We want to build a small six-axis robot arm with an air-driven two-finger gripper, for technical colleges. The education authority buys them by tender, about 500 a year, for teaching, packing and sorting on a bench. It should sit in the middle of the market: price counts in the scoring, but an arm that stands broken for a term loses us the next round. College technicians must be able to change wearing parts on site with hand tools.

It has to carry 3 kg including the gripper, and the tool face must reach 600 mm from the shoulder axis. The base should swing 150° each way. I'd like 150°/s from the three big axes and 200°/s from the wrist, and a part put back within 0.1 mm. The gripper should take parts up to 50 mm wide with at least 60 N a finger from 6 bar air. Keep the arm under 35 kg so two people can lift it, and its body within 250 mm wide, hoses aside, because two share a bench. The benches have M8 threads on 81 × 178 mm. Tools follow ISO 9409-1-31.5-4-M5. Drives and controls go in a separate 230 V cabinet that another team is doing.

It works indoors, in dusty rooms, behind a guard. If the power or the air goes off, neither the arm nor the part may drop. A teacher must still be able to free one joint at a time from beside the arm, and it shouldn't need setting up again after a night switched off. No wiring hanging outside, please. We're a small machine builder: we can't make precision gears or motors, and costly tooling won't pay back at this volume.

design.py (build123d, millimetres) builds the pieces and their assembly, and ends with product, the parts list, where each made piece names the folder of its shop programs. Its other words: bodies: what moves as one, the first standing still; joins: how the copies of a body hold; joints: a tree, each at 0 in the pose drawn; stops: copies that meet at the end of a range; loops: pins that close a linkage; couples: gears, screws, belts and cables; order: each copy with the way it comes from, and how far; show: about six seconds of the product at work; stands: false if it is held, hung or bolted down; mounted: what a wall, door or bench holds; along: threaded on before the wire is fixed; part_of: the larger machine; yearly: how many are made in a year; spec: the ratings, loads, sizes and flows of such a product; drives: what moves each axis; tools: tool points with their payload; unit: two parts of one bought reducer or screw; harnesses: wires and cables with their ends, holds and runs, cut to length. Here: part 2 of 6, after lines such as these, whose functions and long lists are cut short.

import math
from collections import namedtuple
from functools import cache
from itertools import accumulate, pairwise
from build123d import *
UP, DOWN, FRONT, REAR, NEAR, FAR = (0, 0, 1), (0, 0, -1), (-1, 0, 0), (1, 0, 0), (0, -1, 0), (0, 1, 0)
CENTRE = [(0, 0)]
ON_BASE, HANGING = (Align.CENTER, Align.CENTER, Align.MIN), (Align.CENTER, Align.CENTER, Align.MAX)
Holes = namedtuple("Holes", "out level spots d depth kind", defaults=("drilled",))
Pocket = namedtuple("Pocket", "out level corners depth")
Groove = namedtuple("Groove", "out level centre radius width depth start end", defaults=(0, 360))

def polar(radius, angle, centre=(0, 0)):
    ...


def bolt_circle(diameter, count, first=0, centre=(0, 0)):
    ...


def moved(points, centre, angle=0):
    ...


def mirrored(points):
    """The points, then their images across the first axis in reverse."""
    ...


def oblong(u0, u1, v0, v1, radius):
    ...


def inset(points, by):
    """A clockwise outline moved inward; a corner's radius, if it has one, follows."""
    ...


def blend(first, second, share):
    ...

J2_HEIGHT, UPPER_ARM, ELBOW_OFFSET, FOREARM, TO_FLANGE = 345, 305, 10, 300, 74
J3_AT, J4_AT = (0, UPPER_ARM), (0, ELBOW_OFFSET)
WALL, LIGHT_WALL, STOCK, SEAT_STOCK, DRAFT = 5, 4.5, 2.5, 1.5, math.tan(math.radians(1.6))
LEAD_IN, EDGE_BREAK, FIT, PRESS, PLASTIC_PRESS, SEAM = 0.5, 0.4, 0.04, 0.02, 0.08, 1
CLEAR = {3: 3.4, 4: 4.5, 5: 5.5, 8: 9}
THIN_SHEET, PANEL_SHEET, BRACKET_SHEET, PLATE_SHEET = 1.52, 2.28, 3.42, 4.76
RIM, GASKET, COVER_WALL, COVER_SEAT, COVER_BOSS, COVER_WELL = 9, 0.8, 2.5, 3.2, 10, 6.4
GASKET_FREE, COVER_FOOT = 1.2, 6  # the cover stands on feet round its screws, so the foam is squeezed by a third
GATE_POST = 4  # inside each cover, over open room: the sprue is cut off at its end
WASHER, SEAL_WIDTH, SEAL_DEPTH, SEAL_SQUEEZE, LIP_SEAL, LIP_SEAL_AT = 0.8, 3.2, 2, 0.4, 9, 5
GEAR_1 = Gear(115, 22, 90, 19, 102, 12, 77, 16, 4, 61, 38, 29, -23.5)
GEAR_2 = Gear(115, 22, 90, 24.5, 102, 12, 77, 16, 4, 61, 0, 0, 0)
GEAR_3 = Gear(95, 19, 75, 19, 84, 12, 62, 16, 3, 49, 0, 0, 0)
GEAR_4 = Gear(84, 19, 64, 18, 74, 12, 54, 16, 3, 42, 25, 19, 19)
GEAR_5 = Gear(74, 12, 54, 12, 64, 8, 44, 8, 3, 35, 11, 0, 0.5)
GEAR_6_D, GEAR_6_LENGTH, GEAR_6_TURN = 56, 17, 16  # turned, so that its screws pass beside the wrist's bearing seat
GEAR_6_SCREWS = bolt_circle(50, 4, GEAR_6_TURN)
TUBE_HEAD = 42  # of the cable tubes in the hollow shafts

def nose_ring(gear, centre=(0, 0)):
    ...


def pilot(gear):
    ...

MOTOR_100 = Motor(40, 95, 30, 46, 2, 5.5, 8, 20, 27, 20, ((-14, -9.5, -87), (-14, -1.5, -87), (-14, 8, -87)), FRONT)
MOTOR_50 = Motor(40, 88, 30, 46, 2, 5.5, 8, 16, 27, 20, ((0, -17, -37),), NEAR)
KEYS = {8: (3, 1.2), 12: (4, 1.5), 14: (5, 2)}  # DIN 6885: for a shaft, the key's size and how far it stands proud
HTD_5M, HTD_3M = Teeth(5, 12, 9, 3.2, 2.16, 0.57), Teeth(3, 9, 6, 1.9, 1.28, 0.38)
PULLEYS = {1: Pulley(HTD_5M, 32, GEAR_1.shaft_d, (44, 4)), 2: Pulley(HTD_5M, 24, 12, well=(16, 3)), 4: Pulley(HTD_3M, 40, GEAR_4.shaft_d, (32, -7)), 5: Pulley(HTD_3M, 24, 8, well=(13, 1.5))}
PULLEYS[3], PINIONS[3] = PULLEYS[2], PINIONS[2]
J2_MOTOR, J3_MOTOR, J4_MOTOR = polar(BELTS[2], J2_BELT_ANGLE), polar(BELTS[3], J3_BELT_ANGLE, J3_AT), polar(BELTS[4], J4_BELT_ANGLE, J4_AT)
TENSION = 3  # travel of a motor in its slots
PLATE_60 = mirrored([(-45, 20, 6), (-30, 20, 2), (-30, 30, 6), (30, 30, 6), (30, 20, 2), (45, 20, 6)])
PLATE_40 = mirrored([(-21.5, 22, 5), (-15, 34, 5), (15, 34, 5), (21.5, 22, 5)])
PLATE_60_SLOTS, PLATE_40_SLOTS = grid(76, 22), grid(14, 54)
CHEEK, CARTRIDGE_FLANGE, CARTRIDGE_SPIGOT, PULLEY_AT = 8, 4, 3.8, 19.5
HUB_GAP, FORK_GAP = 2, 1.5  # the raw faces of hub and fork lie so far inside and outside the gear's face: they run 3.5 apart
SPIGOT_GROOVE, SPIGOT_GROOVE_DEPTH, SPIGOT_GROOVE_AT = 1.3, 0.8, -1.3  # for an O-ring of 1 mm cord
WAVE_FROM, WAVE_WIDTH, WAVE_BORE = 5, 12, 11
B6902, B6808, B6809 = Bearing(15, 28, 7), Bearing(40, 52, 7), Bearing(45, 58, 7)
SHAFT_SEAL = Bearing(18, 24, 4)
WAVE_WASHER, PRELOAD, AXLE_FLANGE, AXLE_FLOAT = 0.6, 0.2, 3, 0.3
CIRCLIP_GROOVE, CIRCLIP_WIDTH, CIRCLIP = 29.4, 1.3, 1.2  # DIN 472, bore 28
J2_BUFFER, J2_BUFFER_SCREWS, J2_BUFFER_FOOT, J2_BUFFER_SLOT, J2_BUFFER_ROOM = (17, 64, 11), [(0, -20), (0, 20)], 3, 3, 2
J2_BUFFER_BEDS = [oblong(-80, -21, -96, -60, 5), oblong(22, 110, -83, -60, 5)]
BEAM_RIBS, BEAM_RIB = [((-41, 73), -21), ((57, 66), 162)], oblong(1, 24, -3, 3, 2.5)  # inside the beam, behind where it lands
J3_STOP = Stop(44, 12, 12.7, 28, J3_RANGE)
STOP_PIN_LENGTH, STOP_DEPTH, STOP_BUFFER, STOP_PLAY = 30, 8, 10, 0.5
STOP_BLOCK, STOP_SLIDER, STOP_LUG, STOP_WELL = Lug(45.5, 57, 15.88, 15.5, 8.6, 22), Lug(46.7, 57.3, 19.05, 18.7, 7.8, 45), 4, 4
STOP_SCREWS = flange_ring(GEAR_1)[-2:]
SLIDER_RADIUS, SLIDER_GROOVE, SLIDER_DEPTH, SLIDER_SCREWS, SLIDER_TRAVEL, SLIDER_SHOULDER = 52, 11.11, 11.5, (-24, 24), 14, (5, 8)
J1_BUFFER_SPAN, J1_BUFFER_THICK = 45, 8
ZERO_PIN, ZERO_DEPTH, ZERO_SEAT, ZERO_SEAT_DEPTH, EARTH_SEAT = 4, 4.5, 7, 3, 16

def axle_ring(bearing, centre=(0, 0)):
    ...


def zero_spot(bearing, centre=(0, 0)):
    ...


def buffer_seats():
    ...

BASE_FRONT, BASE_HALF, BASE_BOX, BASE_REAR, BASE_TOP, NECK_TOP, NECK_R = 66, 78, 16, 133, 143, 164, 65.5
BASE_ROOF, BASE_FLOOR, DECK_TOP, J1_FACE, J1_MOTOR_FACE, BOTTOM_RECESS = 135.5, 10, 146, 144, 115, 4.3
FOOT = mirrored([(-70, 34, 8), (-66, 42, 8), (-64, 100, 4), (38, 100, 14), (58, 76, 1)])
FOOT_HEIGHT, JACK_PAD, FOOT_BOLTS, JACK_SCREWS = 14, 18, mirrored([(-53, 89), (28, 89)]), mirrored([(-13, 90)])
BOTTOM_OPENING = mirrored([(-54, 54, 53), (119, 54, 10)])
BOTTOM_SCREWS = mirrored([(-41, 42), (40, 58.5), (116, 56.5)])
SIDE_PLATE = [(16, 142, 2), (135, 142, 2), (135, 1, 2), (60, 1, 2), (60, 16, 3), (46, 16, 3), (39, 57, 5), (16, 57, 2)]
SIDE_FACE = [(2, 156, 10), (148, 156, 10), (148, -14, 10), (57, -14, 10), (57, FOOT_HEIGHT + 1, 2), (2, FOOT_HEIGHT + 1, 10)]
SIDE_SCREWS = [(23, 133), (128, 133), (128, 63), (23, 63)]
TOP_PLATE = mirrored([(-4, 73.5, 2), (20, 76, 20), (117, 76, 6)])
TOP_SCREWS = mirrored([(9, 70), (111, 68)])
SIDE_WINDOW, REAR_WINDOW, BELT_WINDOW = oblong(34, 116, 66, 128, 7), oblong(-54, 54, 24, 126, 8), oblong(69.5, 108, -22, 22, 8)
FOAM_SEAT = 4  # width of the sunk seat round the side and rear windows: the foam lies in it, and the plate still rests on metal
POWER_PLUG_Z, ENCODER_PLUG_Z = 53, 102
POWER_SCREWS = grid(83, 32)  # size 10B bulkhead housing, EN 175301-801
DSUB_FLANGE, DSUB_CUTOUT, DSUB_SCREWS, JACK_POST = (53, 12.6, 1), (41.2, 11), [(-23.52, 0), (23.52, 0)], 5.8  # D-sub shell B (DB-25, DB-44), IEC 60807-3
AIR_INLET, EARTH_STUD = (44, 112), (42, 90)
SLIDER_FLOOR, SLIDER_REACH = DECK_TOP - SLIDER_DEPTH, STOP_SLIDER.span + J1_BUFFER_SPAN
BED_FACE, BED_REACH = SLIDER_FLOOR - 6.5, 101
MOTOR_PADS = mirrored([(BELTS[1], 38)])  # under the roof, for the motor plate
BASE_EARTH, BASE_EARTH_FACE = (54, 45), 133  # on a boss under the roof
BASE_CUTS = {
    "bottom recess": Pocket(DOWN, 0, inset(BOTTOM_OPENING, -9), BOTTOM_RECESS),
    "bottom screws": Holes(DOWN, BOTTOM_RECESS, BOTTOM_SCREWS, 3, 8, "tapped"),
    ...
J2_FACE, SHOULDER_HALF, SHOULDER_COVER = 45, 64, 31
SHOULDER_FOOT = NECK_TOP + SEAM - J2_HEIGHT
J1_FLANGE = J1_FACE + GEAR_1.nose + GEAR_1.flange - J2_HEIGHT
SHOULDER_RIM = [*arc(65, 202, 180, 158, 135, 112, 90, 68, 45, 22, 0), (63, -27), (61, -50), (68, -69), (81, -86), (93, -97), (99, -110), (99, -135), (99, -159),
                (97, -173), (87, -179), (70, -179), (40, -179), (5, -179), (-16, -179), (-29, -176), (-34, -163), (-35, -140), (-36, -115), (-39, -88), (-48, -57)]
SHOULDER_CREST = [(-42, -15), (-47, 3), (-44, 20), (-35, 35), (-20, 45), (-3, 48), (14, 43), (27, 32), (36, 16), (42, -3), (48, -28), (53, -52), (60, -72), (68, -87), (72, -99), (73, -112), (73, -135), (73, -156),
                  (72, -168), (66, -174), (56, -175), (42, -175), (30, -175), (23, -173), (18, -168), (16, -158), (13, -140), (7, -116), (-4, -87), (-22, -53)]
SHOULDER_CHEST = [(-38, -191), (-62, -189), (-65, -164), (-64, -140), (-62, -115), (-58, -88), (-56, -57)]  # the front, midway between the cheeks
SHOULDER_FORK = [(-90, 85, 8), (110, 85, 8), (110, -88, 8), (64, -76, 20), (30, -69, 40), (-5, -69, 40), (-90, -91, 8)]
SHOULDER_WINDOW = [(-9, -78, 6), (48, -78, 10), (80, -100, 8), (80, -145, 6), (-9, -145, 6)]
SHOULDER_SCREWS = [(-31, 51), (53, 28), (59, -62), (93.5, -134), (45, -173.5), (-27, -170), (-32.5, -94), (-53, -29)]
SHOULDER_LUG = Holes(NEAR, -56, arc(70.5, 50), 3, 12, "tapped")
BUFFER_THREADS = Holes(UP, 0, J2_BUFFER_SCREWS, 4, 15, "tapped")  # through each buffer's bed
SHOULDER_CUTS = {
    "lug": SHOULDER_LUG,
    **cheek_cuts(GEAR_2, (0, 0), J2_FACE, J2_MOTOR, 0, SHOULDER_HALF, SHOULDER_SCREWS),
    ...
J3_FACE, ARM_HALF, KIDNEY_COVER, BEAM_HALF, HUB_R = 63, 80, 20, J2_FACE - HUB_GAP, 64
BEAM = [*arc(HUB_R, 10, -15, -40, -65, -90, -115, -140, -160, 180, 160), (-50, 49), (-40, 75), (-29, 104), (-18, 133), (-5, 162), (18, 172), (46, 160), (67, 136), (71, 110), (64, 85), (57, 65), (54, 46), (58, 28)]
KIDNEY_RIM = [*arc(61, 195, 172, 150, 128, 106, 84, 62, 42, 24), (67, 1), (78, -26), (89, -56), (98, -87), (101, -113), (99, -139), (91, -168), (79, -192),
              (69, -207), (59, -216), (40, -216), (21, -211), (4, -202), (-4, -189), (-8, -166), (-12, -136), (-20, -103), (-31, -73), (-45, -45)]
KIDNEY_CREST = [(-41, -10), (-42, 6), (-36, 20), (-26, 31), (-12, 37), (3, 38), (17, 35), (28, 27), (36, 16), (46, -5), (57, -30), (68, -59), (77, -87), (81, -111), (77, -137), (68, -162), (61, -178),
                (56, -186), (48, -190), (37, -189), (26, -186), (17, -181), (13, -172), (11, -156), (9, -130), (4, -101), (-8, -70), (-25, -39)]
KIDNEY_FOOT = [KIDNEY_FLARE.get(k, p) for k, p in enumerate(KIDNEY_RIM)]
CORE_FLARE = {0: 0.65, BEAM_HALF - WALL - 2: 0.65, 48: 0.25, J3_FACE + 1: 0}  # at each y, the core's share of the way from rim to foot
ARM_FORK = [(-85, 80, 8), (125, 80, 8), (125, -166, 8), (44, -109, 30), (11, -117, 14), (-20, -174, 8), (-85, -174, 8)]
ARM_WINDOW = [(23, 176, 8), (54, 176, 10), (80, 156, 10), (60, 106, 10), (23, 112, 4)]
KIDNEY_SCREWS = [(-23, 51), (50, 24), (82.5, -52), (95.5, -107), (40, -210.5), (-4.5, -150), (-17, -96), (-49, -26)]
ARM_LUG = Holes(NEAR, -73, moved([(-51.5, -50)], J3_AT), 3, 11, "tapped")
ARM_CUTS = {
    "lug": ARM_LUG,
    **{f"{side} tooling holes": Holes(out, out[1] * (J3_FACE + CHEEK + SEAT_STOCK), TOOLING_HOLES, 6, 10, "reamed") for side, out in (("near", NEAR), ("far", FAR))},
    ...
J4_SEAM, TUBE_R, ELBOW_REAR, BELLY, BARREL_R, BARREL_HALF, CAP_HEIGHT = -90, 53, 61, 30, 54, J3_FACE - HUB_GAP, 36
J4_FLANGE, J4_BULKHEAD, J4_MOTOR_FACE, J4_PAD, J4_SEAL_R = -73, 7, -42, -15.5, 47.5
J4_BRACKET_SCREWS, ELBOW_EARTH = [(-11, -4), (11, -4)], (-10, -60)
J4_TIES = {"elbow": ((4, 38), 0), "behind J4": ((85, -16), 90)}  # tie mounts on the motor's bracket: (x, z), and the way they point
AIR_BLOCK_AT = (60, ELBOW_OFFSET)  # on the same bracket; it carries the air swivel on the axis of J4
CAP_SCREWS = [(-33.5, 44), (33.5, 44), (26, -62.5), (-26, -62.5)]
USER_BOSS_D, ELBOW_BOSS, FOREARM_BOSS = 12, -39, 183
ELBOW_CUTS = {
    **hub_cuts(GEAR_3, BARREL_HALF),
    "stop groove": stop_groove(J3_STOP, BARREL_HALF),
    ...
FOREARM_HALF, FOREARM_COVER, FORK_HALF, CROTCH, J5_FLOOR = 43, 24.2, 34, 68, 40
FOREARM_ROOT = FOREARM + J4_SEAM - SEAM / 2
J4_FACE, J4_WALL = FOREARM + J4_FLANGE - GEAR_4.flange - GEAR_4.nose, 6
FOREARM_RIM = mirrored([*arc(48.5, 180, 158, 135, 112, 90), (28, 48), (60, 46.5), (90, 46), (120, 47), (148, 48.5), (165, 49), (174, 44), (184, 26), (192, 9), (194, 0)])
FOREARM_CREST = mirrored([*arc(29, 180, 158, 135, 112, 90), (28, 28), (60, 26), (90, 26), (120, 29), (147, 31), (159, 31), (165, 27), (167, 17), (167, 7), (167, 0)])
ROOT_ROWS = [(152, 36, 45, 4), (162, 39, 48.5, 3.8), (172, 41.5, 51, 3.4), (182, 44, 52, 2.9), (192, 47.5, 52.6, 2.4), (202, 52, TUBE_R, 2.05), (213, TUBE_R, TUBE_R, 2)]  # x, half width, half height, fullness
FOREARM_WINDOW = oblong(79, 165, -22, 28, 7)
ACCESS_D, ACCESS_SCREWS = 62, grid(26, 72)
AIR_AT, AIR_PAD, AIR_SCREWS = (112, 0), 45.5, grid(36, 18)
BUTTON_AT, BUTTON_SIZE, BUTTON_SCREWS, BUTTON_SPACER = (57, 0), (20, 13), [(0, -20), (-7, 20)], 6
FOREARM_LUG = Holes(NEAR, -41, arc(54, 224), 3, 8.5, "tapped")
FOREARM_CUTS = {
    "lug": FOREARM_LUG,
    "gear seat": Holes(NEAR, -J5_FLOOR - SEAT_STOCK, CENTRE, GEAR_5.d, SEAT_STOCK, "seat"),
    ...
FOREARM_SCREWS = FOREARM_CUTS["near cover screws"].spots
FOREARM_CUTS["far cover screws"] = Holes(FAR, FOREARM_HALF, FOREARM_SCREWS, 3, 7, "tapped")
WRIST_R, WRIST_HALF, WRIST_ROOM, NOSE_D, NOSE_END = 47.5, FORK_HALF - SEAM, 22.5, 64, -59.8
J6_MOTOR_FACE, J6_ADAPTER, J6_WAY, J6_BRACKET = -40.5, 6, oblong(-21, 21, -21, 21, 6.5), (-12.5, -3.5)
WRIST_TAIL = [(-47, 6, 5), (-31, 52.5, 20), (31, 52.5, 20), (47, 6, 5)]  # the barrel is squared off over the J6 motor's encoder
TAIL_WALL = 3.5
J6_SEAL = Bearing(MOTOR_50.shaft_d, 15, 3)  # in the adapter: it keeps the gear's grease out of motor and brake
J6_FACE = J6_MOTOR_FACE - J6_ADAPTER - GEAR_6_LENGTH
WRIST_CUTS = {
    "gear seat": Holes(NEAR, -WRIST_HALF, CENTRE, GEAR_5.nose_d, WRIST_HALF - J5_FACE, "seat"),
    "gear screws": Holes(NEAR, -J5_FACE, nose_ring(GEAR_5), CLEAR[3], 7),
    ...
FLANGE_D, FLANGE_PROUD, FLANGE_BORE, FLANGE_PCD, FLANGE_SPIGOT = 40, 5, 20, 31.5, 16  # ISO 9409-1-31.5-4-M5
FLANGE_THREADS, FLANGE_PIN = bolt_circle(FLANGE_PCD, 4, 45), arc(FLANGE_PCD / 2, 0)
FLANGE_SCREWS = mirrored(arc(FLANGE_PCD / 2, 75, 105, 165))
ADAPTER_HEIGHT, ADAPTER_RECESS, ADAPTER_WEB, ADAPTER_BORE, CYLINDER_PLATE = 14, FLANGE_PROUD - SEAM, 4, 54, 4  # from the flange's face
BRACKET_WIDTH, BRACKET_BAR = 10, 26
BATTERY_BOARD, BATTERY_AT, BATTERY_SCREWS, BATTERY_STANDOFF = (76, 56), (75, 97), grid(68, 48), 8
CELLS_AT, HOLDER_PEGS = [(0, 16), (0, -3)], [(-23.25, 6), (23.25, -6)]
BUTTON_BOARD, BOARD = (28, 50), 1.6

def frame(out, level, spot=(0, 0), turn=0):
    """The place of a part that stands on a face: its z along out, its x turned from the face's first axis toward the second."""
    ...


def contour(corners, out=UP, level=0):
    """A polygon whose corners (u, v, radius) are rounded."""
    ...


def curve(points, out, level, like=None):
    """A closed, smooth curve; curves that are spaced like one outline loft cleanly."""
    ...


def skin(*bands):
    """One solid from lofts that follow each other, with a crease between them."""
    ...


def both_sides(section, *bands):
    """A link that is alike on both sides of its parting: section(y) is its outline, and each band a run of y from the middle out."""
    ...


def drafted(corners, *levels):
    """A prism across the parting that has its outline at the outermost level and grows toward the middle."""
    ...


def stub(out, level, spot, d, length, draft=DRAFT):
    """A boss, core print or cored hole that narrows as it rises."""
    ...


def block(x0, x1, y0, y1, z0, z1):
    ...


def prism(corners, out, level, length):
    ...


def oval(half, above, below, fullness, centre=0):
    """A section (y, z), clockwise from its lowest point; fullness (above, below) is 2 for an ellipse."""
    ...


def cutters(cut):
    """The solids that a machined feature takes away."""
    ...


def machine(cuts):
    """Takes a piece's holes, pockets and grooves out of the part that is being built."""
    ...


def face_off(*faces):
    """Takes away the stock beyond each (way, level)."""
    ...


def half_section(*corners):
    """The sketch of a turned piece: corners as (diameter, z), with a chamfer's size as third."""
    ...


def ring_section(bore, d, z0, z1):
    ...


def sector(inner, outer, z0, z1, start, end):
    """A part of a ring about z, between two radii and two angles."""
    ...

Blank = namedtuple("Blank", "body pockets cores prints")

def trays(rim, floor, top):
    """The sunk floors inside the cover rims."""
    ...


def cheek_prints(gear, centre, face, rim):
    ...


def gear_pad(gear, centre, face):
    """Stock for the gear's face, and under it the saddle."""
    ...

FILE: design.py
def stop_boss(stop, centre, face):
    """Rises from the far cheek to the rim, and seats the stop pin."""
    return stub(FAR, face + CHEEK, polar(stop.radius, 90, centre), stop.boss, 20)


def buffer_block(grow, height, flare):
    """The plan of a J2 buffer, grown all round, and by flare more at this height."""
    length, width = J2_BUFFER[:2]
    plan = oblong(-length / 2, length / 2, -width / 2, width / 2, 3)
    return skin([contour(inset(plan, -grow), UP, 0), contour(inset(plan, -grow - flare), UP, height)])


def lug(hole, inner, angle):
    """A three-cornered lug on the edge of a near cheek."""
    return drafted(moved([(-10, 17, 1), (6.5, 0, 4.5), (-10, -17, 1)], *hole.spots, angle), hole.level, 1 - inner)


def cast(blank):
    add(blank.body)
    add([*blank.pockets, *blank.cores], mode=Mode.SUBTRACT)


def base_plan(z, wall=0):
    """The round front of the base."""
    grow = (BASE_TOP - z) * DRAFT * 0.7 - wall
    nose = Edge.make_ellipse(BASE_FRONT + BASE_BOX + 0.5 + grow, BASE_HALF - 3 + grow, Plane((BASE_BOX, 0, z)), 90, 270)
    corners = [nose @ 1, nose @ 1 + Vector(30, 0), nose @ 0 + Vector(30, 0), nose @ 0]
    return Wire([nose, *(Edge.make_line(a, b) for a, b in zip(corners, corners[1:]))])


@cache
def base_blank():
    box = oblong(BASE_BOX, BASE_REAR + SEAT_STOCK, -BASE_HALF - SEAT_STOCK, BASE_HALF + SEAT_STOCK, 2)
    with BuildPart() as body:
        add(skin([base_plan(-STOCK), base_plan(BASE_TOP)]))
        add(skin([contour(inset(box, -BASE_TOP * DRAFT * 0.7), UP, -STOCK), contour(box, UP, BASE_TOP)]))
        add(skin([contour(inset(FOOT, -0.5), UP, -STOCK), contour(FOOT, UP, FOOT_HEIGHT)]))
        for x, y in JACK_SCREWS:
            pad = moved(oblong(-10, 10, -17, 17, 3), (x, y - math.copysign(9, y)))
            add(skin([contour(inset(pad, -0.5), UP, FOOT_HEIGHT - 1), contour(pad, UP, JACK_PAD)]))
        add(stub(UP, BASE_TOP, (0, 0), 2 * NECK_R + 1.2, NECK_TOP + STOCK - BASE_TOP))
    prints = [skin([contour(BOTTOM_OPENING, UP, -STOCK), contour(inset(BOTTOM_OPENING, 2), UP, -35)]), stub(UP, BED_FACE - 3, (0, 0), 55, 55)]
    with BuildPart() as core:
        add(skin([base_plan(BASE_FLOOR, 6), base_plan(BASE_ROOF, 6)]))
        room = oblong(BASE_BOX + 4, BASE_REAR - 8, 7.5 - BASE_HALF, BASE_HALF - 7.5, 8)
        add(skin([contour(inset(room, -2.5), UP, BASE_FLOOR), contour(room, UP, BASE_ROOF)]))
        add(skin([contour(BOTTOM_OPENING, UP, -STOCK), contour(inset(BOTTOM_OPENING, 0.4), UP, BASE_FLOOR)]))
        for at in MOTOR_PADS:
            pad = moved(oblong(-17, 17, -6, 6, 5), at)
            add(skin([contour(pad, UP, BASE_CUTS["motor pads"].level), contour(inset(pad, -0.6), UP, BASE_ROOF)]), mode=Mode.SUBTRACT)
        add(sector(20, BASE_HALF, BED_FACE - SEAT_STOCK, BASE_ROOF, 180 - BED_REACH, 180 + BED_REACH), mode=Mode.SUBTRACT)
        add(stub(DOWN, BASE_ROOF, BASE_EARTH, EARTH_SEAT - 2, BASE_ROOF - BASE_CUTS["earth seat"].level), mode=Mode.SUBTRACT)
        add(prints)
    well = stub(DOWN, NECK_TOP + STOCK, (0, 0), GEAR_1.d + 2.5, NECK_TOP + STOCK - DECK_TOP)
    return Blank(body.part, [well], [core.part], prints)


def make_base():
    with BuildPart() as part:
        cast(base_blank())
        face_off((DOWN, 0), (UP, NECK_TOP), (REAR, BASE_REAR))
        add([prism(SIDE_FACE, out, out[1] * BASE_HALF, 30) for out in (NEAR, FAR)], mode=Mode.SUBTRACT)
        machine(BASE_CUTS)
    return part.part


def shoulder_section(y):
    """From the round chest at the parting to the cover's rim; it runs on below the foot, which is cut flat."""
    rim = [(x, z - 12 * (z < -170)) for x, z in SHOULDER_RIM]
    edge = SHOULDER_HALF + STOCK
    share = (1 - math.sqrt(1 - (0.9 * y / edge) ** 2)) / (1 - math.sqrt(1 - (0.9 * SHOULDER_HALF / edge) ** 2))
    return inset(blend(rim[:-len(SHOULDER_CHEST)] + SHOULDER_CHEST, rim, share), (y - SHOULDER_HALF) * DRAFT)


@cache
def shoulder_blank():
    edge, floor, gap = SHOULDER_HALF + STOCK, J1_FLANGE + 9, J2_FACE + FORK_GAP
    with BuildPart() as body:
        add(both_sides(shoulder_section, (0, 20, 38, 54, edge)))
        add(drafted(oblong(-120, 120, SHOULDER_FOOT - SEAT_STOCK, 120, 5), -edge - 1, 0, edge + 1), mode=Mode.INTERSECT)
        add(lug(SHOULDER_LUG, gap, 50))
    window = drafted(SHOULDER_WINDOW, J2_FACE - 2, edge + 15)
    with BuildPart() as room:
        add(both_sides(lambda y: inset(shoulder_section(y), WALL + 0.5), (0, 24, J2_FACE + 1)))
        add([drafted(inset(SHOULDER_FORK, -WALL), -50, 0, 50), stub(DOWN, floor, (0, 0), GEAR_1.d + 2 * WALL + 3, 60, 0),
             block(-120, 30, -60, 60, floor - 60, floor), block(-120, 120, -60, 60, floor - 60, SHOULDER_FOOT + WALL)], mode=Mode.SUBTRACT)
        add([drafted(bed, -50, 0, 50) for bed in J2_BUFFER_BEDS], mode=Mode.SUBTRACT)
        add(window)
    prints = [drafted(SHOULDER_FORK, -gap, 0, gap), *cheek_prints(GEAR_2, (0, 0), J2_FACE, SHOULDER_HALF)]
    pads, wells = ([seat * buffer_block(J2_BUFFER_ROOM, height, 1) for seat in buffer_seats()] for height in (-4, J2_BUFFER[2]))
    fork = prints[0] - [*gear_pad(GEAR_2, (0, 0), J2_FACE), *pads] + [*prints[1:], *wells]
    sill = [Solid.extrude(Face(Wire.make_polygon([(-120, 0, floor + 3), (-120, side * 80, floor - 1), (-120, side * 80, floor - 50), (-120, 0, floor - 50)])), (240, 0, 0)) for side in (-1, 1)]
    pockets = [tray - bar for tray, bar in zip(trays(SHOULDER_RIM, J2_FACE + CHEEK + SEAT_STOCK, edge), sill)]
    socket = stub(DOWN, J1_FLANGE - SEAT_STOCK, (0, 0), GEAR_1.d - 2 * STOCK, 50, 0) & drafted(oblong(-70, 70, SHOULDER_FOOT - 25, 0, 1), -60, 0, 60)
    return Blank(body.part, pockets, [room.part, fork, socket], [window, socket, *prints])


def make_shoulder():
    with BuildPart() as part:
        cast(shoulder_blank())
        face_off((NEAR, -SHOULDER_HALF), (FAR, SHOULDER_HALF), (DOWN, SHOULDER_FOOT))
        machine(SHOULDER_CUTS)
        add([seat * hole for seat in buffer_seats() for hole in cutters(BUFFER_THREADS)], mode=Mode.SUBTRACT)
    return part.part


def beam_section(y):
    """The beam's long edges are rounded; round the hub they are only eased."""
    edge = 1 - math.sqrt(1 - (max(y - BEAM_HALF + 7, 0) / 7.1) ** 2)
    return inset(BEAM, lambda x, z: (y - BEAM_HALF) * DRAFT + edge * (3 if math.hypot(x, z) < HUB_R + 2 else 7))


def kidney_section(y):
    """The kidney sweeps down into the narrower beam."""
    flare = 1 - math.sqrt(1 - (0.98 * min((ARM_HALF + STOCK - y) / (ARM_HALF + STOCK - BEAM_HALF + 1), 1)) ** 2)
    return moved(inset(blend(KIDNEY_RIM, KIDNEY_FOOT, flare / 0.8), (y - ARM_HALF) * DRAFT * 0.7), J3_AT)


def kidney_core(y):
    """The core follows that sweep, so that no lump is left behind it."""
    return moved(inset(blend(KIDNEY_RIM, KIDNEY_FOOT, CORE_FLARE[y]), WALL + (y - ARM_HALF) * DRAFT * 0.7), J3_AT)


@cache
def upper_arm_blank():
    edge, gap, seat = ARM_HALF + STOCK, J3_FACE + FORK_GAP, ARM_CUTS["flange screws"].level
    with BuildPart() as body:
        add(both_sides(beam_section, (0, BEAM_HALF - 7), (BEAM_HALF - 7, BEAM_HALF - 3.8, BEAM_HALF - 1.3, BEAM_HALF)))
        add(both_sides(kidney_section, (0, BEAM_HALF - 1), (BEAM_HALF - 1, 45, 51, 60, 71, edge)))
        add(lug(ARM_LUG, gap, 207))
    ways = [drafted(ARM_WINDOW, J3_FACE - 4, edge + 15), stub(FAR, BEAM_HALF - 14, (0, 0), B6808.d - 9, 35)]
    with BuildPart() as room:
        add(both_sides(lambda y: inset(BEAM, WALL + (y - BEAM_HALF) * DRAFT), (0, BEAM_HALF - WALL)))
        add(both_sides(kidney_core, *pairwise(CORE_FLARE)))
        add([drafted(moved(inset(ARM_FORK, -WALL), J3_AT), -68, 0, 68), stub(NEAR, seat + 9, (0, 0), GEAR_2.d + 2 * WALL, 60, 0),
             stub(FAR, BEAM_HALF - CHEEK - LIGHT_WALL, (0, 0), 2 * HUB_R - 2, 12, -0.3)], mode=Mode.SUBTRACT)
        add([prism(moved(BEAM_RIB, *rib), FAR, -BEAM_HALF, 2 * BEAM_HALF) for rib in BEAM_RIBS], mode=Mode.SUBTRACT)
        add(ways)
    prints = [drafted(moved(ARM_FORK, J3_AT), -gap, 0, gap), *cheek_prints(GEAR_3, J3_AT, J3_FACE, ARM_HALF)]
    fork = prints[0] - gear_pad(GEAR_3, J3_AT, J3_FACE) + prints[1:]
    socket = stub(FAR, -BEAM_HALF - 15, (0, 0), GEAR_2.d - 2.4, BEAM_HALF + 15 + seat - SEAT_STOCK) + stub(FAR, seat - 3, (0, 0), GEAR_2.inner_pcd, 5, 0.5)
    pockets = [tray - stop_boss(J3_STOP, J3_AT, J3_FACE) for tray in trays(moved(KIDNEY_RIM, J3_AT), J3_FACE + CHEEK + SEAT_STOCK, edge)]
    return Blank(body.part, pockets, [room.part, fork, socket], [*ways, *prints, socket])


def make_upper_arm():
    with BuildPart() as part:
        cast(upper_arm_blank())
        face_off((NEAR, -ARM_HALF), (FAR, ARM_HALF))
        machine(ARM_CUTS)
    return part.part


def elbow_section(x, wall=0):
    """Round at the J4 seam; behind it a belly swells for the J4 motor."""
    swell = min(max((x - J4_SEAM - 2 - wall) / 52, 0), 1)
    swell = (1 - (1 - swell) ** 3) * min(swell * 7, 1) ** 0.5
    keel, *rest = oval(TUBE_R - wall, TUBE_R - wall, TUBE_R - wall + BELLY * swell, (2, 2 + 0.8 * swell), ELBOW_OFFSET)
    return [(0, keel[1] - 0.7 * swell), *rest]


def elbow_loft(wall, *stations):
    return [curve(elbow_section(x, wall), REAR, x, elbow_section(ELBOW_REAR)) for x in stations]


@cache
def elbow_blank():
    front, rear, seat = J4_SEAM - 3, ELBOW_REAR + STOCK + 1, ELBOW_CUTS["flange screws"].level
    with BuildPart() as body:
        add(skin(elbow_loft(0, *(front + (rear - front) * k / 20 for k in range(21)))))
        add(drafted(oblong(front + 2, rear - 2, -90, 90, 1), -TUBE_R - 1, 0, TUBE_R + 1), mode=Mode.INTERSECT)
        add([stub(out, 0, (0, 0), 2 * (BARREL_R + BARREL_HALF * DRAFT), BARREL_HALF) for out in (NEAR, FAR)])
        add(stub(DOWN, ELBOW_CUTS["user thread"].level, (ELBOW_BOSS, 0), USER_BOSS_D, 5, -0.1))
    mouth = inset(elbow_section(rear), 11)
    prints = [skin([curve(mouth, REAR, x) for x in (ELBOW_REAR - 14, rear + 25)]),
              stub(FRONT, J4_FLANGE - SEAT_STOCK, J4_AT, GEAR_4.d - 2 * STOCK, 40, 0)]
    with BuildPart() as room:
        start = J4_FLANGE + J4_BULKHEAD
        add(skin(elbow_loft(LIGHT_WALL, *(start + (ELBOW_REAR - 11 - start) * k / 12 for k in range(13)))))
        add(stub(FAR, 0, (0, 0), 2 * BARREL_R - 8, BARREL_HALF - STOP_DEPTH - 4))
        add([*prints, stub(REAR, J4_FLANGE - 3, J4_AT, 39, 14, 0)])
        boss = GEAR_3.d / 2 + WALL
        add(prism([(-boss, 80, 1), (boss, 80, 1), (boss, -boss, 20), (-boss, -boss, boss)], NEAR, seat + 8, 60), mode=Mode.SUBTRACT)
        add(stub(FAR, seat + 7, (0, 0), 42, J4_PAD + SEAT_STOCK - seat - 7), mode=Mode.SUBTRACT)
        add(stub(REAR, ELBOW_REAR - 10, ELBOW_EARTH, 13, rear - 2 - ELBOW_REAR + 10, 0), mode=Mode.SUBTRACT)
    pocket = stub(FAR, -BARREL_HALF - 1, (0, 0), GEAR_3.d - 3, BARREL_HALF + 1 + seat - SEAT_STOCK)
    return Blank(body.part, [pocket], [room.part], prints)


def make_elbow():
    with BuildPart() as part:
        cast(elbow_blank())
        face_off((FRONT, J4_SEAM + SEAM / 2), (REAR, ELBOW_REAR))
        machine(ELBOW_CUTS)
    return part.part


COVER_RECESS = mirrored([(-70, 70, 7), (160, 70, 7), (176.5, 43, 7), (196.5, 3, 7)])


@cache
def forearm_blank():
    edge = FOREARM_HALF + SEAT_STOCK
    with BuildPart() as body:
        add(both_sides(lambda y: inset(FOREARM_RIM, (y - FOREARM_HALF) * DRAFT), (0, edge)))
        add(skin([curve(oval(half, high, high, (n, n)), REAR, x, oval(1, 1, 1, (2, 2))) for x, half, high, n in ROOT_ROWS]))
        add(drafted(oblong(-70, FOREARM_ROOT + SEAT_STOCK, -70, 70, 1), -TUBE_R - 1, 0, TUBE_R + 1), mode=Mode.INTERSECT)
        add(stub(DOWN, FOREARM_CUTS["user thread"].level, (FOREARM_BOSS, 0), USER_BOSS_D, 6, -0.1))
        add(lug(FOREARM_LUG, FORK_HALF, 224))
    ways = [drafted(FOREARM_WINDOW, FORK_HALF - 2, edge + 15), stub(REAR, J4_FACE + SEAT_STOCK, (0, 0), GEAR_4.nose_d - 2 * STOCK, 45, 0)]
    with BuildPart() as room:
        add(drafted(mirrored([(CROTCH + 6, 40, 4), (163, 40, 20), (J4_FACE - J4_WALL - STOCK, 35, 4)]), -FORK_HALF, 0, FORK_HALF))
        add([ways[0], stub(REAR, CROTCH - 8, (0, 0), ACCESS_D, 20, 0)])
    fork = prism(oblong(-70, CROTCH, -70, 70, 8), FAR, -FORK_HALF, 2 * FORK_HALF)
    prints = [fork, stub(NEAR, 2 - FORK_HALF, (0, 0), GEAR_5.nose_d - 3, 22), stub(FAR, FORK_HALF - 2, (0, 0), B6809.d - 4, 22)]
    fork -= [stub(out, -out[1] * (FORK_HALF + 1), (0, 0), 2 * WRIST_R + 1, 1 + SEAT_STOCK) for out in (NEAR, FAR)]  # stock on the faces beside the wrist
    return Blank(body.part, trays(FOREARM_RIM, J5_FLOOR + SEAT_STOCK, edge + 2), [room.part + [fork, *prints[1:]], ways[1]], [*ways, *prints])


def make_forearm():
    with BuildPart() as part:
        cast(forearm_blank())
        face_off((REAR, FOREARM_ROOT))
        add([prism(COVER_RECESS, out, out[1] * FOREARM_HALF, 12) for out in (NEAR, FAR)], mode=Mode.SUBTRACT)
        machine(FOREARM_CUTS)
    return part.part


@cache
def wrist_blank():
    with BuildPart() as body:
        add([stub(out, 0, (0, 0), 2 * WRIST_R + 1, WRIST_HALF + SEAT_STOCK) for out in (NEAR, FAR)])
        add(drafted(WRIST_TAIL, -WRIST_HALF - SEAT_STOCK, 0, WRIST_HALF + SEAT_STOCK))
        add(stub(DOWN, 0, (0, 0), NOSE_D, SEAT_STOCK - NOSE_END, 0))
    prints = [stub(DOWN, J6_MOTOR_FACE - SEAT_STOCK, (0, 0), GEAR_6_D - 3, 45, 0), stub(FAR, WRIST_ROOM - 1, (0, 0), B6809.d - 8, 30)]
    with BuildPart() as room:
        add([stub(out, 0, (0, 0), 2 * WRIST_R - 7, WRIST_ROOM) for out in (NEAR, FAR)])
        add(drafted(inset(WRIST_TAIL, TAIL_WALL), -WRIST_ROOM, 0, WRIST_ROOM))
        add(block(-60, 60, -30, 30, -60, -27), mode=Mode.SUBTRACT)
        add([prism(inset(J6_WAY, SEAT_STOCK), DOWN, -20, -20 - J6_MOTOR_FACE + 2), *prints])
    return Blank(body.part, [], [room.part], prints)


def make_wrist():
    with BuildPart() as part:
        cast(wrist_blank())
        face_off((DOWN, NOSE_END), (NEAR, -WRIST_HALF), (FAR, WRIST_HALF))
        machine(WRIST_CUTS)
    return part.part


# ================================================================ moulded covers (the rim lies on z = 0)
# gate: the spot of the gate post. rise: for each section, its share of the way from rim to crest and of the height. facet: a spot on its crease, the way it falls, and its slope.
Cover = namedtuple("Cover", "rim crest height screws gate rise facet", defaults=(None,))
CHAMFERED = [(0, 0), (0.05, 0.24), (0.19, 0.46), (0.39, 0.64), (0.6, 0.8), (0.81, 0.93), (1, 1)]
ROUNDED = [(0, 0), (0.04, 0.25), (0.15, 0.5), (0.32, 0.71), (0.53, 0.87), (0.76, 0.96), (1, 1)]
DOMED = [(0, 0), (0.04, 0.16), (0.14, 0.35), (0.27, 0.54), (0.43, 0.72), (0.61, 0.87), (0.8, 0.96), (1, 1)]
CAP_RIM = elbow_section(ELBOW_REAR)
SHOULDER_SHELL = Cover(SHOULDER_RIM, SHOULDER_CREST, SHOULDER_COVER, SHOULDER_SCREWS, (-30, -64), CHAMFERED, ((14, -128), 225, 16))
KIDNEY_SHELL = Cover(KIDNEY_RIM, KIDNEY_CREST, KIDNEY_COVER, KIDNEY_SCREWS, (80, -80), CHAMFERED)
FOREARM_SHELL = Cover(FOREARM_RIM, FOREARM_CREST, FOREARM_COVER, FOREARM_SCREWS, (62, 31), ROUNDED)
CAP_SHELL = Cover(CAP_RIM, blend(CAP_RIM, [(0, -6)] * len(CAP_RIM), 0.9), CAP_HEIGHT, CAP_SCREWS, (-34, -5), DOMED)


def cover_holes(cover):
    return [stub(UP, -GASKET, spot, CLEAR[3], GASKET + COVER_SEAT, -0.02) for spot in cover.screws]


def cover_solids(cover, button=False):
    """A cover's outside with its screw wells, and the room under it between its bosses and its gate post."""
    def dome(wall):
        rim, crest, low = inset(cover.rim, wall), inset(cover.crest, wall * 0.8), -0.5 * bool(wall)
        whole = skin([curve(blend(rim, crest, share), UP, low + (cover.height - wall - low) * rise, cover.rim) for share, rise in cover.rise])
        if cover.facet:
            crease, fall, slope = cover.facet
            whole -= frame(UP, cover.height - wall, crease, fall) * Rot(0, slope, 0) * block(-10, 120, -120, 120, 0, 50)
        return whole

    with BuildPart() as outside:
        add(dome(0))
        add([stub(UP, COVER_SEAT, spot, COVER_WELL, cover.height, -0.02) for spot in cover.screws], mode=Mode.SUBTRACT)
        add([stub(DOWN, 0, spot, COVER_FOOT, GASKET, 0.1) for spot in cover.screws])
        add(stub(UP, -GASKET, cover.gate, GATE_POST, GASKET, -0.02))
        add(cover_holes(cover), mode=Mode.SUBTRACT)
        if button:
            add(skin([button_outline(0.2, cover.height - COVER_WALL), button_outline(0.3, cover.height - 1.5)],
                     [button_outline(0.3, cover.height - 1.5), button_outline(3.5, cover.height)]), mode=Mode.SUBTRACT)
    with BuildPart() as room:
        add(dome(COVER_WALL))
        add([stub(UP, -1, spot, COVER_BOSS, cover.height, -0.02) for spot in cover.screws], mode=Mode.SUBTRACT)
        add(stub(UP, -GASKET, cover.gate, GATE_POST, cover.height, -0.02), mode=Mode.SUBTRACT)
    return outside.part, room.part


def button_outline(grow, z):
    length, width = BUTTON_SIZE
    return contour(inset(moved(oblong(-length / 2, length / 2, -width / 2, width / 2, 5.5), BUTTON_AT), -grow), UP, z)


def make_cover(cover, far=False, button=False):
    outside, room = cover_solids(cover, button)
    with BuildPart() as part:
        add(outside)
        add(room, mode=Mode.SUBTRACT)
        if far:
            mirror(about=Plane.XZ, mode=Mode.REPLACE)
    return part.part


def make_gasket(cover):
    """Closed-cell foam, at its free thickness; it runs on round the inner side of each screw."""
    with BuildPart() as part:
        with BuildSketch():
            add(Face(curve(cover.rim, UP, 0)))
            add(Face(curve(inset(cover.rim, 4.5), UP, 0, cover.rim)), mode=Mode.SUBTRACT)
            with Locations(*cover.screws):
                Circle(COVER_BOSS / 2 + 0.8)
                Circle(COVER_FOOT / 2 + 0.1, mode=Mode.SUBTRACT)
            add(Face(curve(inset(cover.rim, 0.2), UP, 0, cover.rim)), mode=Mode.INTERSECT)
        extrude(amount=GASKET_FREE, dir=UP)
    return part.part


def make_button_key():
    """Rubber key of the brake release, in the forearm cover's coordinates: its rim is bonded, and a thin web lets it travel 0.9 to the switch and 1 beyond."""
    under = FOREARM_COVER - COVER_WALL
    with BuildPart() as part:
        extrude(Face(button_outline(7, under - 1.4)), 1.4, dir=UP)
        extrude(Face(button_outline(4, under - 1.4)), 0.5, dir=UP, mode=Mode.SUBTRACT)
        add(skin([button_outline(0, under), button_outline(-0.4, FOREARM_COVER - 0.6)]))
        add(stub(DOWN, under - 0.9, BUTTON_AT, 6, 3, 0.1))
    return part.part


def make_face_seal(groove):
    """Bonded into its groove; the lip, drawn free, presses on the machined face across the seam."""
    inner, outer, top = 2 * groove.radius - SEAL_WIDTH + 0.2, 2 * groove.radius + SEAL_WIDTH - 0.2, SEAL_DEPTH + SEAM + SEAL_SQUEEZE
    with BuildPart() as part:
        revolve(half_section((inner, 0), (inner + 3.8, 0), (inner + 4, 1.5), (outer, top), (outer - 2, top), (inner + 2, 1.5), (inner, 1.5)), Axis.Z)
    return part.part


# ================================================================ sheet metal (underside on z = 0)
def holes(spots, d):
    with Locations(*spots):
        Circle(d / 2, mode=Mode.SUBTRACT)


def motor_screws(motor):
    return bolt_circle(motor.pcd, motor.screws, 45)


def make_plate(corners, screws, thickness):
    with BuildPart() as part:
        with BuildSketch():
            add(Face(contour(corners)))
            holes(screws, CLEAR[3])
        extrude(amount=thickness, dir=UP)
    return part.part


def make_side_plate():
    return make_plate(SIDE_PLATE, SIDE_SCREWS, PANEL_SHEET)


BATTERY_PLATE_CUTS = {"standoffs": Holes(UP, PANEL_SHEET, moved(BATTERY_SCREWS, BATTERY_AT), 4.2, PANEL_SHEET)}


def make_battery_plate():
    with BuildPart() as part:
        add(make_side_plate())
        machine(BATTERY_PLATE_CUTS)
    return part.part


def make_top_plate():
    with BuildPart() as part:
        add(make_plate(TOP_PLATE, TOP_SCREWS, PANEL_SHEET))
        Hole(NECK_R + 1)
    return part.part


def make_bottom_plate():
    return make_plate(inset(BOTTOM_OPENING, -8.5), BOTTOM_SCREWS, THIN_SHEET)


def make_plate_gasket(corners, opening, screws=()):
    """Closed-cell foam under a plate of the base, at its free thickness."""
    with BuildPart() as part:
        with BuildSketch():
            add(Face(contour(corners)))
            add(Face(contour(opening)), mode=Mode.SUBTRACT)
            if screws:
                holes(screws, CLEAR[3])
        extrude(amount=GASKET_FREE, dir=UP)
    return part.part


def make_window_gasket(window):
    return make_plate_gasket(inset(window, 0.2 - FOAM_SEAT), window)


def make_top_gasket():
    with BuildPart() as part:
        add(make_plate_gasket(TOP_PLATE, BELT_WINDOW, TOP_SCREWS))
        Hole(NECK_R + 1)
    return part.part


def make_bottom_gasket():
    return make_plate_gasket(inset(BOTTOM_OPENING, -8.5), BOTTOM_OPENING, BOTTOM_SCREWS)


def make_access_plate():
    return make_plate(mirrored([(-33, 22, 10), (-17, 40.5, 5), (17, 40.5, 5), (33, 22, 10)]), ACCESS_SCREWS, THIN_SHEET)


AIR_PLATE_CUTS = {"fitting": Holes(UP, PLATE_SHEET, CENTRE, 8, PLATE_SHEET + 3, "tapped")}
PANEL_CUTS = {  # for self-clinching nuts, jack posts and the earth stud
    "power housing": Holes(UP, PANEL_SHEET, moved(POWER_SCREWS, (0, POWER_PLUG_Z)), 5.4, PANEL_SHEET),
    "encoder socket": Holes(UP, PANEL_SHEET, moved(DSUB_SCREWS, (0, ENCODER_PLUG_Z)), 3.1, PANEL_SHEET),
    "earth stud": Holes(UP, PANEL_SHEET, [EARTH_STUD], 4, PANEL_SHEET),
}

def make_air_plate():
    with BuildPart() as part:
        add(make_plate(oblong(-24, 24, -15, 15, 6), AIR_SCREWS, PLATE_SHEET))
        machine(AIR_PLATE_CUTS)
    return part.part


def make_rear_panel():
    with BuildPart() as part:
        with BuildSketch():
            add(Face(contour(oblong(0.3 - BASE_HALF, BASE_HALF - 0.3, 1, BASE_TOP - 1, 2))))
            holes(BASE_CUTS["panel screws"].spots, CLEAR[3])
            holes([AIR_INLET], 10.2)
            with Locations((0, POWER_PLUG_Z)):
                RectangleRounded(66, 35, 3, mode=Mode.SUBTRACT)
            with Locations((0, ENCODER_PLUG_Z)):
                RectangleRounded(*DSUB_CUTOUT, 2, mode=Mode.SUBTRACT)
        extrude(amount=PANEL_SHEET, dir=UP)
        machine(PANEL_CUTS)
    return part.part


@cache
def make_motor_plate(motor):
    corners, slots, way = (PLATE_60, PLATE_60_SLOTS, 90) if motor.frame == 60 else (PLATE_40, PLATE_40_SLOTS, 0)
    with BuildPart() as part:
        with BuildSketch():
            add(Face(contour(corners)))
            holes(CENTRE, motor.pilot + 0.3)
            holes(motor_screws(motor), 4)
            with Locations(*slots):
                SlotCenterToCenter(TENSION, 4.8, rotation=way, mode=Mode.SUBTRACT)
        extrude(amount=PLATE_SHEET, dir=UP)
    return part.part


# The J4 bracket, about its motor's axis: the face that the motor bolts to, and a leg bent back along the elbow's wall.
J4_LEG = J4_PAD - J4_MOTOR[0]
J4_LEG_OUTLINE = [(PLATE_SHEET, 20, 0), (22, 20, 4), (22, 58, 6), (38, 73, 6), (62, 73, 4), (74, 42, 6), (112, 42, 6), (131, 28, 4), (131, 9, 4),
                  (120, 9, 4), (108, 19, 6), (68, 19, 6), (22, -20, 10), (PLATE_SHEET, -20, 0)]  # as (along the motor, up)
J4_FACE_OUTLINE = [(J4_LEG + 2 * PLATE_SHEET, 20, 0), (21, 20, 3), (21, -20, 8), (J4_LEG + 2 * PLATE_SHEET, -20, 0)]
J4_SLOTS = [(x - J4_MOTOR_FACE, z - J4_MOTOR[1]) for x, z in J4_BRACKET_SCREWS]
J4_SLOT = oblong(-2.4, 2.4, -2.4 - TENSION / 2, 2.4 + TENSION / 2, 2.3)
AIR_BLOCK, AIR_BLOCK_MIDDLE, AIR_BLOCK_SCREWS = (12.7, 25.4, 20), (0, 7.2), [(0, 9), (0, 16)]  # about its inlet, standing on the leg
SWIVEL_PORT, SWIVEL_LENGTH, FITTING_THREAD, AIR_BORE = (0, -J4_PAD - PLATE_SHEET), 22, 3.5, 2.5
AIR_BLOCK_CUTS = {
    "passage": Holes(UP, AIR_BLOCK[2], CENTRE, 3, 10.5),
    "inlet": Holes(UP, AIR_BLOCK[2], CENTRE, 5, 4.5, "tapped"),
    "swivel": Holes(FRONT, -AIR_BLOCK[0] / 2, [SWIVEL_PORT], 5, 4.5, "tapped"),
    "screws": Holes(UP, AIR_BLOCK[2], AIR_BLOCK_SCREWS, CLEAR[3], AIR_BLOCK[2]),
}
J4_BRACKET_CUTS = {
    "motor screws": Holes(DOWN, -PLATE_SHEET, motor_screws(MOTOR_100), 4, PLATE_SHEET + 1.5, "tapped"),
    "tie mounts": Holes(FRONT, J4_LEG, [(z - J4_MOTOR[1], x - J4_MOTOR_FACE) for (x, z), turn in J4_TIES.values()], 3, PLATE_SHEET + 1.5, "tapped"),
    "air block": Holes(FRONT, J4_LEG, moved(AIR_BLOCK_SCREWS, (AIR_BLOCK_AT[1] - J4_MOTOR[1], AIR_BLOCK_AT[0] - J4_MOTOR_FACE), 90), 3, PLATE_SHEET + 1.5, "tapped"),
}


def make_air_block():
    """Its two ports meet inside."""
    thick, width, height = AIR_BLOCK
    with BuildPart() as part:
        with Locations(AIR_BLOCK_MIDDLE):
            Box(thick, width, height, align=ON_BASE)
        machine(AIR_BLOCK_CUTS)
    return part.part


def make_j4_bracket():
    t = PLATE_SHEET
    with BuildPart() as part:
        with BuildSketch():
            add(Face(contour(J4_FACE_OUTLINE)))
            holes(CENTRE, MOTOR_100.pilot + 0.6)
        extrude(amount=t, dir=DOWN)
        with BuildSketch(Plane.XZ):
            with Locations((J4_LEG + 2 * t, t)):
                Circle(2 * t)
                Circle(t, mode=Mode.SUBTRACT)
                Rectangle(2 * t, 2 * t, align=Align.MAX, mode=Mode.INTERSECT)
        extrude(amount=20, both=True)
        add(prism([(up, along, r) for along, up, r in J4_LEG_OUTLINE], REAR, J4_LEG, t))
        add([prism([(up, along, r) for along, up, r in moved(J4_SLOT, slot)], REAR, J4_LEG, t) for slot in J4_SLOTS], mode=Mode.SUBTRACT)
        machine(J4_BRACKET_CUTS)
    return part.part


@cache
def make_cable_bracket(bracket):
    """A foot, a leg, and a cross bar that the harness is tied to."""
    foot, reach, t = bracket
    with BuildPart() as part:
        with BuildSketch(Plane.XZ):
            add(Face(contour([(-5, 0, 0), (-5, t, 0), (foot, t, t), (foot, reach, 0), (foot + t, reach, 0), (foot + t, 0, 2 * t)])))
        extrude(amount=BRACKET_WIDTH / 2, both=True)
        add(prism(oblong(-BRACKET_BAR / 2, BRACKET_BAR / 2, reach - 2.5, reach + 2.5, 1.5), REAR, foot, t))
        Hole(CLEAR[3] / 2)
    return part.part


def lug_feet(piece):
    """What is milled away on both sides of the lug."""
    corners = ((34, STOP_LUG), (68, STOP_LUG), (72, piece.span + 10), (34, piece.span + 16))
    return {f"foot {k}": Pocket(UP, piece.height, [(*polar(radius, side * angle), 5.5) for radius, angle in corners], piece.height - piece.foot) for k, side in ((1, 1), (2, -1))}


BLOCK_CUTS = {
    **lug_feet(STOP_BLOCK),
    "wells": Holes(UP, STOP_BLOCK.foot, STOP_SCREWS, 7.5, STOP_WELL, "milled"),
    "screws": Holes(UP, STOP_BLOCK.foot, STOP_SCREWS, 4.2, STOP_BLOCK.foot),
}
SLIDER_CUTS = {
    **lug_feet(STOP_SLIDER),
    **{f"slot {k}": Groove(UP, STOP_SLIDER.foot, (0, 0), SLIDER_RADIUS, SLIDER_SHOULDER[0] + 0.3, STOP_SLIDER.foot + 0.3, angle - SLIDER_TRAVEL, angle + SLIDER_TRAVEL)
       for k, angle in enumerate(SLIDER_SCREWS, 1)},
}


def lug_blank(piece):
    return sector(piece.inner, piece.outer, 0, piece.plate, -piece.span, piece.span)


def make_stop_block():
    """About J1; its lug passes over the slider's feet and meets the slider's lug."""
    with BuildPart() as part:
        add(lug_blank(STOP_BLOCK))
        face_off((UP, STOP_BLOCK.height))
        machine(BLOCK_CUTS)
    return part.part


def make_stop_slider():
    """About J1; two shoulder screws in its slots keep it down in its groove."""
    with BuildPart() as part:
        add(lug_blank(STOP_SLIDER))
        face_off((UP, STOP_SLIDER.height))
        machine(SLIDER_CUTS)
    return part.part


@cache
def make_j1_buffer():
    """Lies between the slider and the round end of the groove, with room above it to swell into."""
    with BuildPart() as part:
        add(sector(STOP_SLIDER.inner, STOP_SLIDER.outer, 0, J1_BUFFER_THICK, STOP_SLIDER.span, SLIDER_REACH))
        with Locations(polar(SLIDER_RADIUS, SLIDER_REACH)):
            Cylinder(SLIDER_GROOVE / 2, J1_BUFFER_THICK, align=ON_BASE)
    return part.part


@cache
def make_j2_buffer():
    """Two ribs on a foot, with room to bulge between them; its screws' heads lie under the end of the stroke."""
    width, height = J2_BUFFER[1:]
    with BuildPart() as part:
        add(buffer_block(0, height, -0.3))
        with BuildSketch(Plane.XY.offset(J2_BUFFER_FOOT)):
            Rectangle(J2_BUFFER_SLOT, width + 2)
        extrude(amount=height, taper=-1.5, mode=Mode.SUBTRACT)
        add([stub(UP, J2_BUFFER_FOOT, spot, 9.4, height, -0.02) for spot in J2_BUFFER_SCREWS], mode=Mode.SUBTRACT)
        with Locations(*J2_BUFFER_SCREWS):
            Hole(CLEAR[4] / 2)
    return part.part


@cache
def make_pin_buffer(stop):
    """A crescent that fills the groove's end; the pin's place at the end of the range lies on x."""
    beyond, half = math.degrees(STOP_BUFFER / stop.radius), stop.groove / 2
    with BuildPart() as part:
        with BuildSketch():
            SlotArc(Edge.make_circle(stop.radius, start_angle=0, end_angle=beyond), stop.groove - 0.1)
            with Locations((stop.radius, 0)):
                Circle(half, mode=Mode.SUBTRACT)
                Rectangle(2 * stop.groove, half, mode=Mode.SUBTRACT)
        extrude(amount=STOP_DEPTH - STOP_PLAY, dir=UP)
    return part.part


def make_board(size, screws, cells=()):
    with BuildPart() as part:
        with BuildSketch():
            Rectangle(*size)
            holes(screws, 3.2)
            for cell in cells:
                holes(moved(HOLDER_PEGS, cell), 2.6)
        extrude(amount=BOARD)
    return part.part


# ================================================================ turned pieces (axis z); profiles as (diameter, z, chamfer), from below
Turned = namedtuple("Turned", "outside inside cuts")


def make_turned(piece):
    inside = piece.inside or [(0, piece.outside[0][1]), (0, piece.outside[-1][1])]
    with BuildPart() as part:
        revolve(half_section(*piece.outside, *inside[::-1]), Axis.Z)
        if piece.cuts:
            machine(piece.cuts)
    return part.part


def cartridge(gear):
    """Carries the input shaft's bearings between a lip and a circlip, and its seal in the lip; it centres the circular spline in the cheek."""
    d, low, top = pilot(gear) - FIT, -CARTRIDGE_SPIGOT, CHEEK + CARTRIDGE_FLANGE
    lip, flange, seat = 2 * B6902.width, gear.inner_pcd + 11, B6902.d + 0.01  # the seat is H7: only the turning inner rings are pressed
    return Turned([(d, low, LEAD_IN), (d, CHEEK), (flange, CHEEK), (flange, top, LEAD_IN), (43, top), (32, PULLEY_AT - 1)],
                  [(seat, low, LEAD_IN), (seat, lip), (SHAFT_SEAL.d, lip), (SHAFT_SEAL.d, PULLEY_AT - 1, LEAD_IN)],
                  {"gear screws": Holes(UP, top, nose_ring(gear), CLEAR[gear.screw], CARTRIDGE_FLANGE)})


def make_cartridge(gear):
    with BuildPart() as part:
        add(make_turned(cartridge(gear)))
        revolve(ring_section(0, CIRCLIP_GROOVE, -CIRCLIP_WIDTH, 0), Axis.Z, mode=Mode.SUBTRACT)
        revolve(ring_section(pilot(gear) - 2 * SPIGOT_GROOVE_DEPTH, pilot(gear), SPIGOT_GROOVE_AT - SPIGOT_GROOVE, SPIGOT_GROOVE_AT), Axis.Z, mode=Mode.SUBTRACT)
    return part.part


def stub_axle(bearing, reach):
    """Hollow; its flange lies on z = 0 and its journal ends reach below. It floats in the cheek, so its bearing lines it up before its screws are tightened."""
    journal, collar, d, bore = bearing.bore + PRESS / 2, bearing.bore + 3.5, bearing.d + 1 - AXLE_FLOAT, bearing.bore - 7
    step = bearing.width - reach
    return Turned([(journal, -reach, LEAD_IN), (journal, step), (collar, step), (collar, step + 1.5), (d, step + 1.5, LEAD_IN), (d, 0), (bearing.d + 18, 0), (bearing.d + 18, AXLE_FLANGE, LEAD_IN)],
                  [(bore, -reach, 1.5), (bore, AXLE_FLANGE, 3)],
                  {"screws": Holes(UP, AXLE_FLANGE, axle_ring(bearing), CLEAR[3], AXLE_FLANGE), "zero hole": Holes(UP, AXLE_FLANGE, zero_spot(bearing), ZERO_PIN + 1, AXLE_FLANGE)})


def cable_tube(d, bore, length, head):
    """Keeps the harness off the fast hollow shaft; its bell-mouthed head is pressed in up to the collar, which the gear then traps."""
    seat, collar = TUBE_HEAD + PLASTIC_PRESS, TUBE_HEAD + 3
    return Turned([(d, -length, 0.3), (d, 0), (collar, 0), (collar, 2), (seat, 2), (seat, head, LEAD_IN)],
                  [(bore, -length, 0.7), (bore, head - 5), (bore + 3, head - 1.5), (bore + 10, head)], {})


INPUT_D, SHAFT_BEARING = PULLEYS[2].bore, 2 * B6902.width
PULLEY_SEAT = PULLEY_AT + HTD_5M.width - PULLEYS[2].well[1]  # where the end washer clamps pulley, spacer and inner rings against the shaft's collar
SHAFT_END, WAVE_END = PULLEY_SEAT - 0.5, 0.5 - WAVE_FROM - WAVE_WIDTH
KEY, KEY_PROUD = KEYS[INPUT_D]
INPUT_SHAFT = Turned(
    [(WAVE_BORE - FIT / 2, WAVE_END, LEAD_IN), (WAVE_BORE - FIT / 2, -WAVE_FROM), (18, -WAVE_FROM), (18, 0), (B6902.bore + PRESS / 4, 0),
     (B6902.bore + PRESS / 4, SHAFT_BEARING - 0.2, LEAD_IN), (INPUT_D - FIT / 2, SHAFT_BEARING - 0.2), (INPUT_D - FIT / 2, SHAFT_END, LEAD_IN)], None,
    {"end thread": Holes(DOWN, WAVE_END, CENTRE, 5, 10.5, "tapped"), "pulley thread": Holes(UP, SHAFT_END, CENTRE, 5, 10.5, "tapped"),
     "keyseat": Pocket(FRONT, -INPUT_D / 2, oblong(-KEY / 2, KEY / 2, PULLEY_AT - 1.5, SHAFT_END + 4, 1.95), KEY - KEY_PROUD),
     "flat": Pocket(FRONT, -WAVE_BORE / 2, oblong(-8, 8, WAVE_END - 4, -WAVE_FROM, 3), 1)})


def shaft_spacer(stock=0):
    """The seal runs on it, so it is hardened and ground."""
    d, length = SHAFT_SEAL.bore + 2 * stock, PULLEY_AT - SHAFT_BEARING
    return Turned([(d, 0, 0.3 + stock), (d, length, 0.3 + stock)], [(INPUT_D + 0.1, 0), (INPUT_D + 0.1, length)], {})


ARM_AXLE, WRIST_AXLE = stub_axle(B6808, CHEEK + HUB_GAP + B6808.width), stub_axle(B6809, J5_FLOOR - WRIST_HALF + B6809.width)
J1_TUBE, J4_TUBE = cable_tube(26, 23, 74, 9), cable_tube(17.5, 14.5, 63, 8)
MOTOR_ADAPTER = Turned(
    [(GEAR_6_D - FIT, 0, LEAD_IN), (GEAR_6_D - FIT, J6_ADAPTER, LEAD_IN)],
    [(MOTOR_50.pilot, 0, LEAD_IN), (MOTOR_50.pilot, J6_ADAPTER - J6_SEAL.width), (J6_SEAL.d, J6_ADAPTER - J6_SEAL.width), (J6_SEAL.d, J6_ADAPTER, 0.3)],
    {"gear screws": Holes(UP, J6_ADAPTER, GEAR_6_SCREWS, CLEAR[3], J6_ADAPTER), "motor screws": Holes(UP, J6_ADAPTER, motor_screws(MOTOR_50), 4, J6_ADAPTER + 1.5, "tapped")})
FLANGE_HEIGHT, FLANGE_WELL, NOSE_WELL = TO_FLANGE + J6_FACE, 6.5, 3.2
RING_SKIRT, RING_FACE = J6_FACE - NOSE_END + 0.2, FLANGE_HEIGHT - FLANGE_PROUD
NOSE_RING = Turned(
    [(NOSE_D, RING_SKIRT, 0.3), (NOSE_D, RING_FACE, 0.3)],
    [(GEAR_6_D, RING_SKIRT, 0.3), (GEAR_6_D, 0), (FLANGE_D + 2.6, 0), (FLANGE_D + 2.6, 2), (FLANGE_D + 0.4, 2), (FLANGE_D + 0.4, RING_FACE)],
    {"screws": Holes(UP, RING_FACE, GEAR_6_SCREWS, CLEAR[3], RING_FACE), "wells": Holes(UP, RING_FACE, GEAR_6_SCREWS, 6, NOSE_WELL, "milled")})
TOOL_FLANGE = Turned(
    [(FLANGE_SPIGOT - FIT, -2, 0.3), (FLANGE_SPIGOT - FIT, 0), (FLANGE_D - FIT / 2, 0, 0.3), (FLANGE_D - FIT / 2, FLANGE_HEIGHT, LEAD_IN)],
    [(6, -2), (6, FLANGE_HEIGHT - 6), (FLANGE_BORE, FLANGE_HEIGHT - 6), (FLANGE_BORE, FLANGE_HEIGHT, LEAD_IN)],
    {"tool threads": Holes(UP, FLANGE_HEIGHT, FLANGE_THREADS, 5, FLANGE_HEIGHT + 2, "tapped"), "pin hole": Holes(UP, FLANGE_HEIGHT, FLANGE_PIN, 5, FLANGE_HEIGHT + 1, "reamed"),
     "screws": Holes(UP, FLANGE_HEIGHT, FLANGE_SCREWS, CLEAR[3], FLANGE_HEIGHT), "wells": Holes(UP, FLANGE_HEIGHT, FLANGE_SCREWS, 6, FLANGE_WELL, "milled")})
TOOL_ADAPTER = Turned(  # centred on the flange's pilot; its dowel clocks it to the flange, and the cylinder mount to it
    [(NOSE_D, -ADAPTER_HEIGHT, 0.3), (NOSE_D, ADAPTER_RECESS, LEAD_IN)],
    [(ADAPTER_BORE, -ADAPTER_HEIGHT, LEAD_IN), (ADAPTER_BORE, -ADAPTER_WEB), (FLANGE_BORE, -ADAPTER_WEB), (FLANGE_BORE, 0), (FLANGE_D, 0), (FLANGE_D, ADAPTER_RECESS, LEAD_IN)],
    {"screws": Holes(DOWN, -ADAPTER_WEB, FLANGE_THREADS, CLEAR[5], ADAPTER_WEB), "pin hole": Holes(DOWN, -ADAPTER_WEB, FLANGE_PIN, 5 - PRESS, ADAPTER_WEB + 1, "reamed")})
MOUNT_SPIGOT, MOUNT_FLOOR = ADAPTER_HEIGHT - ADAPTER_WEB - 0.5, 4.5  # the spigot is hollow, over the heads of the adapter's screws
